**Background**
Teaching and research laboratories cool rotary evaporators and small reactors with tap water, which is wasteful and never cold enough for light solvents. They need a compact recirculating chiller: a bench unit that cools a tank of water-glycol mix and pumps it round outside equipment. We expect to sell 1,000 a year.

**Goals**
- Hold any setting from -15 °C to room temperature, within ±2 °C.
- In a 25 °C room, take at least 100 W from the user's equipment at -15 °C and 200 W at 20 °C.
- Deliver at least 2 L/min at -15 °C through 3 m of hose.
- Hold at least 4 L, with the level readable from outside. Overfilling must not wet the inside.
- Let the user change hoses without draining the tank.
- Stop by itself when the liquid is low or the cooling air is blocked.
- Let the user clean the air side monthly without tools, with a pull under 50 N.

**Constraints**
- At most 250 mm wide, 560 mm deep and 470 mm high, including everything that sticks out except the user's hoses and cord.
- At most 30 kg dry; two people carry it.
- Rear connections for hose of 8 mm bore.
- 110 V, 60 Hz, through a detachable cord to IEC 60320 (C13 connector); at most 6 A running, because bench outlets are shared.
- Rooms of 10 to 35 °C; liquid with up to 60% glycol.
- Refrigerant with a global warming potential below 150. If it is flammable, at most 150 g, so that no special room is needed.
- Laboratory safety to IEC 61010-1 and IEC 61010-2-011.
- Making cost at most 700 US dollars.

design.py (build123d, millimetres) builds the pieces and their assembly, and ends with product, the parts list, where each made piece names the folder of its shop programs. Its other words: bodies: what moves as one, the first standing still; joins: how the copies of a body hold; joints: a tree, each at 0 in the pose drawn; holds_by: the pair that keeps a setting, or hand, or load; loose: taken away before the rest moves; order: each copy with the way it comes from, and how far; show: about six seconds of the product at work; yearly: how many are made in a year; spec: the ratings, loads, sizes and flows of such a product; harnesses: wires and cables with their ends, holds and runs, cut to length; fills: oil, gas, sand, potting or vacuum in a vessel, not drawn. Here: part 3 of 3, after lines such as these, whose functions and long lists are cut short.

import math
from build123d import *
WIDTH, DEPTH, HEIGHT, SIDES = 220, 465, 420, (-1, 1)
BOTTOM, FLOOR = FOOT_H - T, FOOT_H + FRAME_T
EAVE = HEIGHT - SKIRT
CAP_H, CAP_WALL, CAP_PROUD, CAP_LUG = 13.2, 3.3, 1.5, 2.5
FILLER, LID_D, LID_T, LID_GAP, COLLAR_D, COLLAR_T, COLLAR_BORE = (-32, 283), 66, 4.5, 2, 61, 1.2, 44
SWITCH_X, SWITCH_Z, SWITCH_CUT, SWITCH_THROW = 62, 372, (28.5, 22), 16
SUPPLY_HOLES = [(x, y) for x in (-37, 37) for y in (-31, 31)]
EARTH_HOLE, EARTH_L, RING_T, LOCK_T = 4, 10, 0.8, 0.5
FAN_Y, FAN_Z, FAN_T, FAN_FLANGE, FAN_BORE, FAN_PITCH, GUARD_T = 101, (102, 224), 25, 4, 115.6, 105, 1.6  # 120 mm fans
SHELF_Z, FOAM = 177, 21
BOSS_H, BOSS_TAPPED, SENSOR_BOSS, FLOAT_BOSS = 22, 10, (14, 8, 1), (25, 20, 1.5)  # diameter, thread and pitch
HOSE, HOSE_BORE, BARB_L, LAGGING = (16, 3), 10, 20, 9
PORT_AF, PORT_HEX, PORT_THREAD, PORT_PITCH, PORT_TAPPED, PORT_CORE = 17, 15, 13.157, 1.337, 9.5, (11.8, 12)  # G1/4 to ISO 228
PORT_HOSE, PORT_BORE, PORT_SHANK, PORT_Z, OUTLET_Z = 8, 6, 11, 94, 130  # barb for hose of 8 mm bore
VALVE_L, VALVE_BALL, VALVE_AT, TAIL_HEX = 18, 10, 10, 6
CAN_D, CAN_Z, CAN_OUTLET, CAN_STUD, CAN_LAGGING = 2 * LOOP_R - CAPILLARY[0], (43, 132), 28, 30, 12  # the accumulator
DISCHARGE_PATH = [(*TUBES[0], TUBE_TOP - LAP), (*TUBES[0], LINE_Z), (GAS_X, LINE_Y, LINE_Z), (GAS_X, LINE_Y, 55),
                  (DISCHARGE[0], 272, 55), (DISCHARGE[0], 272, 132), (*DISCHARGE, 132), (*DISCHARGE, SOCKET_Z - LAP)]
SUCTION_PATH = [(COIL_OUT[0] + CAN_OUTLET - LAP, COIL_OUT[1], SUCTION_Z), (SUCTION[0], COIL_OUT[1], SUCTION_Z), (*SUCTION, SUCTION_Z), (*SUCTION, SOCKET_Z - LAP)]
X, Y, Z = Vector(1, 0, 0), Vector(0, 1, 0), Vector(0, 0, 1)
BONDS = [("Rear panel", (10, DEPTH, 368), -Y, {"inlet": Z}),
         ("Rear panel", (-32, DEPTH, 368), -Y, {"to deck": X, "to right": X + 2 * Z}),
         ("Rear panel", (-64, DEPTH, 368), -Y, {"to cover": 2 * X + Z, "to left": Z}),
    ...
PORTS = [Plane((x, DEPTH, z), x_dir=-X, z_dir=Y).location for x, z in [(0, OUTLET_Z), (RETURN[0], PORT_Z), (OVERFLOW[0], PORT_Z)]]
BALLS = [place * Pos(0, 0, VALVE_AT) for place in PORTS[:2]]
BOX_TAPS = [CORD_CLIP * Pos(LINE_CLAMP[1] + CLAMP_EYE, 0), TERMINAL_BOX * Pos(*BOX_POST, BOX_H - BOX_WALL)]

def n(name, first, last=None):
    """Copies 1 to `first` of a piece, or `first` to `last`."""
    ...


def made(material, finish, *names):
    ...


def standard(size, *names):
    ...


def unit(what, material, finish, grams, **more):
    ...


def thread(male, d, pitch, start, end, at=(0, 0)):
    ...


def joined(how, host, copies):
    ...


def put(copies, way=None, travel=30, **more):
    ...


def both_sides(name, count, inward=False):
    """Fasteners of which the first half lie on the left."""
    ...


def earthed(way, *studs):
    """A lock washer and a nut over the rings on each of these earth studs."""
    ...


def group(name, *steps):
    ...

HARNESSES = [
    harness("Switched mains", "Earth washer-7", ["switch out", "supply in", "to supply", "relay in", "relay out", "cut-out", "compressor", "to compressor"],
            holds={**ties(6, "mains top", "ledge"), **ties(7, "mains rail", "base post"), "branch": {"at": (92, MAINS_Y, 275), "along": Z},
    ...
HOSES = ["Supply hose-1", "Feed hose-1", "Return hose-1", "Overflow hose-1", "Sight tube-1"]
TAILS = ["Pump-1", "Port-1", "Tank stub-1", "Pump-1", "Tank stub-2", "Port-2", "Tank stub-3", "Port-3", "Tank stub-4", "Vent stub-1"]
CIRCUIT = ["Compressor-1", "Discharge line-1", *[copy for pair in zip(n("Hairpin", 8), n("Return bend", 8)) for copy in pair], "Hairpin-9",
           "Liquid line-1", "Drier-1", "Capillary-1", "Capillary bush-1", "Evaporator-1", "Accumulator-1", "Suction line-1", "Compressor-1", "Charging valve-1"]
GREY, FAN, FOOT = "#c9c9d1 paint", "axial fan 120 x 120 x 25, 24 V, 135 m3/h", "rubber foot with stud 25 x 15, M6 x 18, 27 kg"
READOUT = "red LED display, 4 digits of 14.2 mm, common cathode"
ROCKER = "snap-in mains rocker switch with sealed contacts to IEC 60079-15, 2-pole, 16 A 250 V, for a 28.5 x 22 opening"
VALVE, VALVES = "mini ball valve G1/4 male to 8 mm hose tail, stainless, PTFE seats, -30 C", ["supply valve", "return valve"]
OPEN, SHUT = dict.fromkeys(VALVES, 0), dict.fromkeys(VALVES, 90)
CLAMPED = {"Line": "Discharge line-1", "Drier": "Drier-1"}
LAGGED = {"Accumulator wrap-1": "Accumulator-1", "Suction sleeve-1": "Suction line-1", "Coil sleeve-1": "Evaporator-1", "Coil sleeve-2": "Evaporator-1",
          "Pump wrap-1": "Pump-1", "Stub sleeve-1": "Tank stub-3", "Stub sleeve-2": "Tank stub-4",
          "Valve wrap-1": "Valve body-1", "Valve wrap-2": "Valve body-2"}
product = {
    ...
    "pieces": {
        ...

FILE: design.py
        **made("stainless steel 304", "stainless", "Tank shell", "Tank floor", "Tank roof", "Filler neck", "Standpipe", "Tank stub", "Sensor boss",
               "Evaporator", "Port", "Vent stub", "Float boss", "Coil stay"),
        **made("acetal (POM)", "black plastic", "Port plate"),
        **made("copper", "black paint", "Hairpin"),
        **made("copper", "copper", "Return bend", "Discharge line", "Liquid line", "Suction line", "Capillary"),
        **made("brass C360", "brass", "Capillary bush"),
        **made("aluminium 3003-H14", "black paint", "Fin pack"),
        **made("aluminium 3003-H14", "aluminium", "Dense fin pack"),
        **made("ABS", "#2c3538 plastic", "Corner cap"),
        **made("ABS", "black plastic", "Handle"),
        **made("PP", "#26262b plastic", "Lid"),
        **made("rubber EPDM", "dark grey rubber", "Collar"),
        **made("foam", "dark grey foam", "Lower jacket", "Upper jacket"),
        **made("PET", "#8b8f90 plastic", "Overlay"),
        **made("acrylic", "clear dark red", "Display filter"),
        **made("FR4", "black plastic", "Display board"),
        **made("FR4", "green plastic", "Power board"),
        "Compressor": unit("hermetic compressor R290, 5 cm3, 110 V 60 Hz 320 W, with sealed start relay and overload", "mild steel S235", "black paint", 7200,
                           threads=[{"male": False, "d": 4, "pitch": 0.7, "from": place.position, "to": place.position - 9 * X} for place in BOX_TAPS]),
        "Terminal cover": unit("terminal cover 55 x 46, as supplied with the compressor", "PA6-GF30 V0", "black plastic", 16),
        "Mount grommet": unit("compressor mounting grommet 28 x 19", "rubber NR", "black rubber", 8),
        "Mount sleeve": unit("aluminium round spacer M6 x 20, plain, outside 12", "aluminium", "aluminium", 4.4),
        "Mount washer": unit("large or penny washer M6, 25 x 1.5, zinc steel", "mild steel S235", "zinc steel", 5.4),
        "Charging valve": unit("refrigerant access valve with cap and 1/4 inch copper tail", "copper", "copper", 18),
        "Drier": unit("spun copper filter drier 19 x 90, two inlets 6.35, outlet 2", "copper", "copper", 36),
        "Pressure switch": unit("sealed high-pressure cut-out switch for R290, opens at 22 bar, closes at 16, 120 V 6 A, 6.3 mm tabs, 1/4 inch copper tail",
                                "copper", "black plastic", 35),
        "Accumulator": unit("copper suction accumulator 35 x 90, 70 cm3, sockets 10 and 8, stud M5", "copper", "copper", 130,
                            threads=[thread(True, 5, 0.8, FLOOR + FOAM - 2, FLOOR + FOAM - CAN_STUD)]),
        **{f"{name} clip {part}": unit(f"P-clip {d} mm, band 9 x 0.6, rubber-lined steel, M4", *stuff, flexible=True)
           for name, d in (("Line", 6), ("Drier", 19)) for part, *stuff in (("band", "zinc steel", "zinc steel", 3), ("liner", "rubber EPDM", "black rubber", 1))},
        "Valve body": unit(VALVE, "stainless steel 304", "stainless", 38, threads=[thread(True, PORT_THREAD, PORT_PITCH, 0, -PORT_SHANK)]),
        "Valve handle": unit(VALVE, "stainless steel 304", "black plastic", 8),
        "Overflow tail": unit("hose barb fitting G1/4, hose 8 mm, straight, stainless", "stainless steel 304", "stainless", 22,
                              threads=[thread(True, PORT_THREAD, PORT_PITCH, 0, -PORT_SHANK)]),
        "Level switch": unit("reed float level switch, stem 90, float 17, M20x1.5, cable", "stainless steel 304", "stainless", 55,
                             threads=[thread(True, *FLOAT_BOSS[1:], 0, -7.5)]),
        "Light pipe": unit("flush press-in light pipe, 8 long, with crush ribs for a 4 mm hole", "PC", "clear", 0.1),
        "Pump": unit("magnetic drive centrifugal pump 24 V 30 W, 22 L/min, 0.3 bar, -30 C, 10 mm tails", "PPS-GF40", "black plastic", 520),
        "Fan frame": unit(FAN, "PBT-GF30", "black plastic", 102),
        "Fan rotor": unit(FAN, "PBT-GF30", "dark grey plastic", 70),
        "Fan guard": unit("wire finger guard for 120 mm fans", "mild steel S235", "zinc steel", 35),
        "Fan spacer": unit("spacer sleeve 8 x 4.3 x 17, aluminium", "aluminium", "aluminium", 1.6),
        "Switch housing": unit(ROCKER, "PA6", "black plastic", 11),
        "Switch rocker": unit(ROCKER, "PA6", "black plastic", 3.6),
        "Mains inlet": unit("IEC appliance inlet C14, 10 A, with fuse 5 x 20 of 6.3 A slow, screwed, 6.3 mm tabs", "PA6", "black plastic", 18),
        "Power supply": unit("enclosed power supply 110 V to 24 V 50 W, 99 x 82 x 30", "aluminium", "aluminium", 230,
                             threads=[thread(False, 3, 0.5, 0, 2, at) for at in SUPPLY_HOLES]),
        "Relay": unit("solid state relay 25 A, 24 to 380 V AC, control 3 to 32 V DC", "PBT-GF30 V0", "white plastic", 103),
        "Readout": unit(READOUT, "PBT-GF30", "black plastic", 6),
        "LED digits": unit(READOUT, "epoxy", "#d01818 plastic", 2),
        "Sensor": unit("temperature probe PT1000, 3 x 130, M8x1, cable", "stainless steel 304", "stainless", 21, threads=[thread(True, 8, 1, 0, -8)]),
        "Tie saddle": unit("push-in cable tie mount for a 4.8 hole in 2 mm sheet, nylon", "PA6", "white plastic", 0.4),
        "Tie post": unit("push-in stand-off cable tie mount, 36 high, for a 4.8 hole in 2 mm sheet, nylon", "PA6", "white plastic", 1.2),
        "Tie pad": unit("cable tie mount 20 x 20, for gluing", "ABS", "white plastic", 0.8),
        "Catch": unit("magnetic catch 40 x 13, 3 kg", "ferrite magnet in ABS", "black plastic", 11),
        "Foot": unit(FOOT, "rubber", "black rubber", 6.5),
        "Foot stud": unit(FOOT, "zinc steel", "zinc steel", 10, threads=[thread(True, 6, 1, 0, 18)]),
        **{f"{name} hose": unit("moulded silicone elbow hose, 90 degrees, 10 x 16, legs cut to length", "silicone", "white rubber", grams)
           for name, grams in [("Feed", 17), ("Supply", 14), ("Return", 11), ("Overflow", 11)]},
        "Sight tube": unit("silicone hose 10 x 16, cut to length", "silicone", "clear", 78),
        **{f"{name} sleeve": unit(f"slit closed-cell pipe insulation {bore} x {LAGGING}, self-sealing", "foam", "black foam", grams)
           for name, bore, grams in [("Suction", 8, 9), ("Coil", 10, 1), ("Stub", 12, 1), ("Feed", 16, 6), ("Supply", 16, 4), ("Return", 16, 5)]},
        **{f"{name} wrap": unit("closed-cell insulating tape 50 x 3, self-adhesive", "foam", "black foam", grams) for name, grams in [("Accumulator", 12), ("Pump", 7), ("Valve", 0.3)]},
        "Hose clip": unit("one-ear hose clip 16", "stainless steel 304", "stainless", 2),
        "Tie": unit("cable tie 3.6 x 140, nylon, 180 N", "PA6", "white plastic", 0.5, flexible=True),
        **{name: unit("round spacer 21 long, bore 7, outside 12, nylon", "PA6", "white plastic", 1.8) for name in ("Tank spacer", "Accumulator spacer")},
        "Tank stud": unit("weld stud M5 x 30, ISO 13918 PT, stainless", "stainless steel 304", "stainless", 4.5, threads=[thread(True, 5, 0.8, 2, 30)]),
        "Cap stud": unit("weld stud M5 x 10, ISO 13918 PT, steel 4.8, copper plated", "mild steel S235", "copper", 1.5, threads=[thread(True, 5, 0.8, 2, 10)]),
        "Cover earth stud": unit("weld stud M4 x 10 without flange, steel 4.8, copper plated", "mild steel S235", "copper", 1,
                                 threads=[thread(True, 4, 0.7, 0, EARTH_L)]),
        # Nuts that clamp plastic are drawn to 0.8 N m and held by thread locker
        **{name: unit("flange nut M5, smooth, class 8, zinc plated, DIN 6923", "steel", "zinc steel", 2, threads=[thread(False, 5, 0.8, 0, 5)])
           for name in ("Tank nut", "Cap nut", "Accumulator nut")},
        "Port nut": unit("flange nut M4, smooth, class 8, zinc plated", "steel", "zinc steel", 1.5, threads=[thread(False, 4, 0.7, 0, 4.6)]),
        "Earth washer": unit("serrated lock washer DIN 6798 A4.3, zinc plated", "steel", "zinc steel", 0.2),
        **{name: unit("blind rivet 4 x 8, ISO 15979", "mild steel", "zinc steel", 1.2, set=True)
           for name in ("Plate rivet", "Shroud rivet", "Shelf rivet", "Deck rivet", "Clip rivet")},
        # The screws and bolts carry a nylon locking patch against the compressor's shaking
        **standard("ISO7045 M4x8", "Base screw", "Brace screw", "Rear screw", "Panel screw", "Pump screw", "Relay screw", "Box screw"),
        **standard("CLINCH M4", "Base nut", "Brace nut", "Rear nut", "Panel nut", "Pump nut", "Relay nut", "Fan nut"),
        **standard("CLINCH M6", "Foot nut", "Mount nut"),
        **standard("ISO4762 M4x30", "Fan screw"),  # an angled key reaches them in front of the tank
        **standard("ISO7045 M3x6", "Board screw"),
        **standard("ISO7045 M3x4", "Supply screw"),  # no screw may enter the supply by more than 2 mm
        **standard("ISO7089 M3", "Supply washer"),
        **standard("ISO10642 M3x10", "Inlet screw"),
        **standard("ISO10511 M3", "Inlet nut", "Catch nut"),
        **standard("ISO4017 M6x30", "Mount bolt"),
        **standard("ISO7045 M4x12", "Port screw"),
        **standard("STANDOFF M3x10", "Standoff"),
        **standard("STUD M3x10", "Catch stud"),
        **standard("STUD M4x10", "Earth stud"),
        **standard("ISO4032 M4", "Earth nut"),
    },
    "bodies": {"cabinet": ["Base-1"], "lid": ["Lid-1"], "grille": ["Grille-1"], "rocker": ["Switch rocker-1"],
               "lower fan": ["Fan rotor-1"], "upper fan": ["Fan rotor-2"], "supply valve": ["Valve handle-1"], "return valve": ["Valve handle-2"]},
    "joints": [
        {"name": "lid", "type": "slide", "on": "cabinet", "moves": "lid", "at": [*FILLER, HEIGHT], "axis": Z, "range": [0, 50], "loose": True},
        {"name": "grille", "type": "slide", "on": "cabinet", "moves": "grille", "at": [0, 0, FLOOR], "axis": -Y, "range": [0, 80], "loose": True,
         "holds_by": ["Catch-2", "Grille-1"]},  # both magnets hold it, with about 30 N through the paint
        {"name": "switch", "type": "hinge", "on": "cabinet", "moves": "rocker", "at": [SWITCH_X, -1.1, SWITCH_Z], "axis": X, "range": [-SWITCH_THROW, 0]},
        *[{"name": name, "type": "hinge", "on": "cabinet", "moves": name, "at": [0, FAN_Y, z], "axis": -Y} for name, z in zip(("lower fan", "upper fan"), FAN_Z)],
        # Shut, the valves keep the liquid in while hoses are changed; either one drains the tank
        *[{"name": name, "type": "hinge", "on": "cabinet", "moves": name, "at": ball.position, "axis": -Z, "range": [0, 90]} for name, ball in zip(VALVES, BALLS)],
    ],
    "joins": [
        # Nuts, studs and standoffs are self-clinching: the sheet flows into their groove
        *joined("press", "Base-1", n("Foot nut", 4) + n("Mount nut", 4) + n("Base nut", 6) + n("Pump nut", 4) + n("Rear nut", 2) + n("Catch stud", 2)),
        *joined("press", "Shelf-1", n("Rear nut", 3, 4)),
        *joined("press", "Left panel-1", n("Rear nut", 5, 7)),
        *joined("press", "Right panel-1", n("Rear nut", 8, 10)),
        *joined("press", "Rear panel-1", n("Rear nut", 11, 12)),
        *joined("press", "Brace-1", n("Brace nut", 2)),
        *[[f"Earth stud-{k}", f"{sheet}-1", "press"] for k, (sheet, *_) in enumerate(BONDS[:-1], 1)],
        *joined("press", "Control panel-1", n("Panel nut", 4) + n("Standoff", 4)),
        *joined("press", "Deck-1", n("Relay nut", 2) + n("Standoff", 5, 8)),
        *joined("press", "Shroud-1", n("Fan nut", 8)),
        *joined("press", "Upper end plate-1", n("Catch stud", 3, 4)),
        # The hairpins slide in with play and are then expanded into the fins and end plates; they are drawn and bent at that size
        *joined("press", "Dense fin pack-1", n("Hairpin", 6)),
        *joined("press", "Fin pack-1", n("Hairpin", 7, 9)),
        *joined("press", "Lower end plate-1", n("Hairpin", 9)), *joined("press", "Upper end plate-1", n("Hairpin", 9)),
        *[[a, b, "solder"] for a, b in zip(CIRCUIT, CIRCUIT[1:])],  # silver brazed by torch in sized sockets, under nitrogen
        ["Pressure switch-1", "Drier-1", "solder"], ["Capillary-1", "Suction line-1", "solder"],

        *joined("weld", "Tank floor-1", ["Tank shell-1", "Standpipe-1", "Evaporator-1", *n("Coil stay", 4), *n("Tank stub", 4), *n("Tank stud", 4)]),  # TIG; studs by discharge
        *joined("weld", "Evaporator-1", n("Coil stay", 4)),
        *joined("weld", "Tank roof-1", ["Tank shell-1", "Filler neck-1", "Sensor boss-1", "Float boss-1", "Vent stub-1"]),
        *joined("weld", "Top cover-1", [*n("Cap stud", 4), "Cover earth stud-1"]),
        ["Lower jacket-1", "Tank floor-1", "glue"], ["Upper jacket-1", "Tank roof-1", "glue"], ["Upper jacket-1", "Lower jacket-1", "glue"],
        *[[foam, cold, "glue"] for foam, cold in LAGGED.items()],
        ["Coil sleeve-1", "Capillary bush-1", "glue"], ["Accumulator wrap-1", "Accumulator spacer-1", "glue"],
        *[[f"{name} clip liner-1", line, "clamp"] for name, line in CLAMPED.items()],
        *joined("press", "Control panel-1", n("Light pipe", 4)),
        *joined("glue", "Overlay-1", ["Control panel-1", "Display filter-1"]),
        ["Readout-1", "Display board-1", "solder"],  # by twelve pins
        ["Handle-1", "Left panel-1", "snap"], ["Handle-2", "Right panel-1", "snap"], ["Switch housing-1", "Control panel-1", "snap"],
        ["Collar-1", "Filler neck-1", "press"],
        *[[HOSES[k // 2], other, "clamp"] for k, tail in enumerate(TAILS) for other in (tail, f"Hose clip-{k + 1}")],
        *joined("tie", "Sight tube-1", n("Tie", 2)), ["Tie-1", "Shelf-1", "tie"], ["Tie-2", "Deck-1", "tie"],
        *joined("snap", "Deck-1", n("Tie saddle", 3) + n("Tie post", 2)), *joined("snap", "Shelf-1", n("Tie saddle", 4, 8)), ["Tie post-3", "Base-1", "snap"],
        *joined("glue", "Upper jacket-1", n("Tie pad", 5)),  # polyurethane adhesive, on the foam's moulded skin
    ],
    "harnesses": HARNESSES,
    "order": [
        group("condenser", put("Lower end plate-1"), put("Dense fin pack-1", Z), put("Fin pack-1", Z, 260),
              group("tube sheet", put("Upper end plate-1"), put(n("Catch stud", 3, 4), -Z)), put("@tube sheet", Z),
              put(n("Hairpin", 9), -Z, 290), put(n("Return bend", 8), Z)),
        group("cooler", put("Shroud-1"), put(n("Fan nut", 8), -Y), put("@condenser", -Y, 100), *both_sides("Plate rivet", 8),
              *[put([f"Fan frame-{k}", f"Fan rotor-{k}"], Y) for k in (1, 2)], put(n("Fan spacer", 4), -X, 60), put(n("Fan spacer", 5, 8), X, 60),
              put(n("Fan guard", 2), Y), put(n("Fan screw", 8), Y, 35)),
        group("low side", put("Accumulator-1"), put("Capillary-1", -Z, 110), put("Suction line-1", X), put("Drier-1", Z), put("Liquid line-1", Z),
              put("Pressure switch-1", Z)),
        group("roof", put("Tank roof-1"), put(["Vent stub-1", "Sensor boss-1", "Float boss-1"], Z), put("Filler neck-1", Z)),
        group("coil", put("Evaporator-1"), *both_sides("Coil stay", 4)),
        group("tank", put("Tank floor-1"), put(n("Tank stud", 4), -Z), put(n("Tank stub", 4), -Z), put("Standpipe-1", Z), put("@coil", Z, 200),
              put("Tank shell-1", Z, 150), put("@roof", Z), put("Capillary bush-1", -Z),
              put("Lower jacket-1", -Z, 230), put("Upper jacket-1", Z, 90), put(n("Tank spacer", 4), -Z),
              group("shelf", put("Shelf-1"), put(n("Rear nut", 3, 4), -Y)), put("@shelf", -Z, 70), put(n("Tank nut", 4), -Z)),
        # The ports' threads are made up with sealant
        group("rear", put("Rear panel-1"), put(n("Rear nut", 11, 12), -Y), put(n("Earth stud", 4), Y), put(n("Port plate", 3), -Y), put(n("Port screw", 6), Y),
              put(n("Port nut", 6), -Y), put("Overflow tail-1", Y), *[put([f"Valve body-{k}", f"Valve handle-{k}"], Y) for k in (1, 2)], put(n("Port", 3), -Y),
              put("Mains inlet-1", Y, 40), put(n("Inlet screw", 2), Y), put(n("Inlet nut", 2), -Y),
              put("Earth washer-1", -Y), *earthed(-Y, 1)),
        # The relay's metal base lies on thermal paste, so that the deck takes its 4 W
        group("electrics", put("Deck-1"), put([*n("Relay nut", 2), *n("Standoff", 5, 8), "Earth stud-7"], -Z), put("Earth stud-6", -X),
              put("Power supply-1", Z), put(n("Supply washer", 4), -Z), put(n("Supply screw", 4), -Z), put("Relay-1", Z), put(n("Relay screw", 2), Z),
              put("Power board-1", Z), put(n("Board screw", 5, 8), Z), put(n("Tie saddle", 2), X), put(["Tie saddle-3", *n("Tie post", 2)], Z, 40)),
        group("controls", put("Control panel-1"), *both_sides("Panel nut", 4, inward=True), put(n("Standoff", 4), -Y),
              put("Earth stud-8", X), put("Earth washer-8", -X), *earthed(-X, 8),
              put(n("Light pipe", 4), -Y), put("Overlay-1", -Y), put("Display filter-1", Y),
              group("display", put("Display board-1"), put(["Readout-1", "LED digits-1"], -Y)), put("@display", Y, 40), put(n("Board screw", 4), Y),
              put(["Switch housing-1", "Switch rocker-1"], -Y)),
        group("left", put("Left panel-1"), put(n("Rear nut", 5, 7), -Y), put("Earth stud-9", -Z), put("Handle-1", -X),
              group("brace", put("Brace-1"), put(n("Brace nut", 2), -Z)), put("@brace", -Z), put("Brace screw-1", Z)),
        group("right", put("Right panel-1"), put(n("Rear nut", 8, 10), -Y), put("Earth stud-10", -Z), put("Handle-2", X)),
        group("compressor", put("Compressor-1"), put("Charging valve-1", -X), put(n("Mount grommet", 4), -Z), put(n("Mount sleeve", 4), -Z)),
        put("Base-1"), put(n("Foot nut", 4) + n("Base nut", 6), Z), put(n("Mount nut", 4) + n("Pump nut", 4) + n("Catch stud", 2), -Z),
        put(n("Rear nut", 2), -Y), put("Earth stud-5", -Z), *[put([f"Foot stud-{k}", f"Foot-{k}"], -Z) for k in range(1, 5)],
        put("@cooler", Z), put(n("Shroud rivet", 4), -Z, 10),
        put("Pump-1", Z, 150), put(n("Pump screw", 4), Z, 150), put("@compressor", Z, 150), put(n("Mount washer", 4), Z),
        put(n("Mount bolt", 4), Z, 35), put("Discharge line-1", path=[15 * Z, -15 * X, 300 * Z]),
        put("Accumulator spacer-1", Z), put("@low side", Z, 330), put("Accumulator nut-1", -Z, 10),
        put("@tank", path=[60 * Z, 15 * Y, 260 * Z]), *both_sides("Shelf rivet", 4),
        # P-clips and slit sleeves are opened and closed round their lines once these are brazed
        *[step for name, line in CLAMPED.items() for step in (put(f"{name} clip liner-1", along=line), put(f"{name} clip band-1", in_place="opened"))],
        *both_sides("Clip rivet", 2),
        put("@electrics", Z, 110), *both_sides("Deck rivet", 4), put(["Sensor-1", "Level switch-1"], Z, 140), put("@rear", Y, 50), put(n("Rear screw", 4), Y),
        put("Earth washer-4", -Y, 10), put("Earth washer-5", Z, 10), *earthed(-Y, 4), *earthed(Z, 5),
        # Clips slide onto a hose before it goes onto its barbs; then they are pinched
        *[step for k, hose in enumerate(HOSES) for step in (put(hose, in_place="threaded"), put(n("Hose clip", 2 * k + 1, 2 * k + 2), along=hose))],
        *[put(foam, in_place="wound") if "wrap" in foam else put(foam, along=cold) for foam, cold in LAGGED.items()],
        *[put(hose.replace("hose", "sleeve"), along=hose) for hose in HOSES[:3]],
        put(n("Tie", 2), in_place="tied"),
        put(n("Tie saddle", 4, 8), X), put("Tie post-3", path=[10 * Z, 40 * X]), put(n("Tie pad", 5), Z, 10),
        put(n("Catch", 2), Z, 10), put(n("Catch nut", 4), Z, 10), put("@controls", path=[30 * Z, -50 * Y]), *both_sides("Panel screw", 4),
        put(n("Earth washer", 2, 3), -Y, 10), put("Earth washer-6", X, 10), put("Earth washer-7", Z, 10),
        # The mains harnesses are laid and plugged here, with the sides and the top open, and the signal leads over them once the earth nuts are tight
        *earthed(-Y, 2, 3), *earthed(X, 6), *earthed(Z, 7),
        put(["Line clip band-2", "Line clip liner-2"], X), put("Box screw-1", X), put("Terminal cover-1", X), put("Box screw-2", X),
        put("@left", -X, 230), put("@right", X, 50), put("Brace screw-2", Z), put(n("Base screw", 6), -Z, 10), put(n("Rear screw", 5, 10), Y),
        put(n("Earth washer", 9, 10), Z), *earthed(Z, 9, 10),
        group("cover", put("Top cover-1"), put([*n("Cap stud", 4), "Cover earth stud-1"], -Z), put(n("Corner cap", 4), -Z), put(n("Cap nut", 4), -Z),
              put("Earth washer-11", -Z), *earthed(-Z, 11)),  # its ring goes on with the cover held above the cabinet
        put("@cover", turn={"at": [0, 0, EAVE], "axis": X, "angle": 3}, path=[-8 * Y, 40 * Z]),
        put(n("Rear screw", 11, 12), Y), put("Collar-1", Z), put("Lid-1", Z), put("Grille-1", -Y),
    ],
    "fills": [{"in": "Tank floor-1", "of": "water", "litres": 4.5}],  # half of it glycol below 5 C
    "show": [{"move": {"switch": -SWITCH_THROW, "lid": 50, **SHUT}, "seconds": 0.9}, {"move": {"lid": 0, **OPEN}, "seconds": 0.8},
             {"move": {"switch": 0}, "seconds": 0.4}, {"light": True, "seconds": 0.6},
             {"move": {"lower fan": 1080, "upper fan": 1080, "grille": 80}, "seconds": 1.7, "steady": True},
             {"move": {"lower fan": 2160, "upper fan": 2160, "grille": 0}, "seconds": 1.7, "steady": True}],
    "spec": {
        "size": [WIDTH + 2 * CAP_WALL, 509, HEIGHT + 8], "volts": 110, "watts": 370, "range_c": [-20, 25], "bar": 0.3, "meets": ["water", "glycol"],
        "wetted": ["Tank floor-1", "Tank shell-1", "Tank roof-1", "Evaporator-1", "Standpipe-1", "Filler neck-1", "Collar-1", "Sensor-1",
                   "Level switch-1", "Pump-1", "Vent stub-1", *n("Tank stub", 4), *n("Coil stay", 4), *n("Port", 3), *n("Valve body", 2), *HOSES],
        "mates": [*[[copy, "hose barb 8", (place * Pos(0, 0, body + BARB_L)).position, Y]
                    for copy, place, body in zip([*n("Valve body", 2), "Overflow tail-1"], PORTS, (VALVE_L, VALVE_L, TAIL_HEX))],
                  ["Mains inlet-1", "IEC 60320 C14"]],
        "loads": [{"on": "Handle-1", "newtons": 150, "way": Z}, {"on": "Handle-2", "newtons": 150, "way": Z},
                  {"in": "Hairpin-1", "bar": 25}, {"in": "Evaporator-1", "bar": 25}],
        "flows": [{"of": "water", "bar": 0.3, "in": (PORTS[1] * Pos(0, 0, 35)).position, "out": (PORTS[0] * Pos(0, 0, 35)).position, "bore": PORT_BORE,
                   "open": OPEN, "shut": SHUT},
                  {"of": "propane", "bar": 25, "in": DISCHARGE_PATH[-1], "out": SUCTION_PATH[-1], "bore": 0.7}],
    },
}
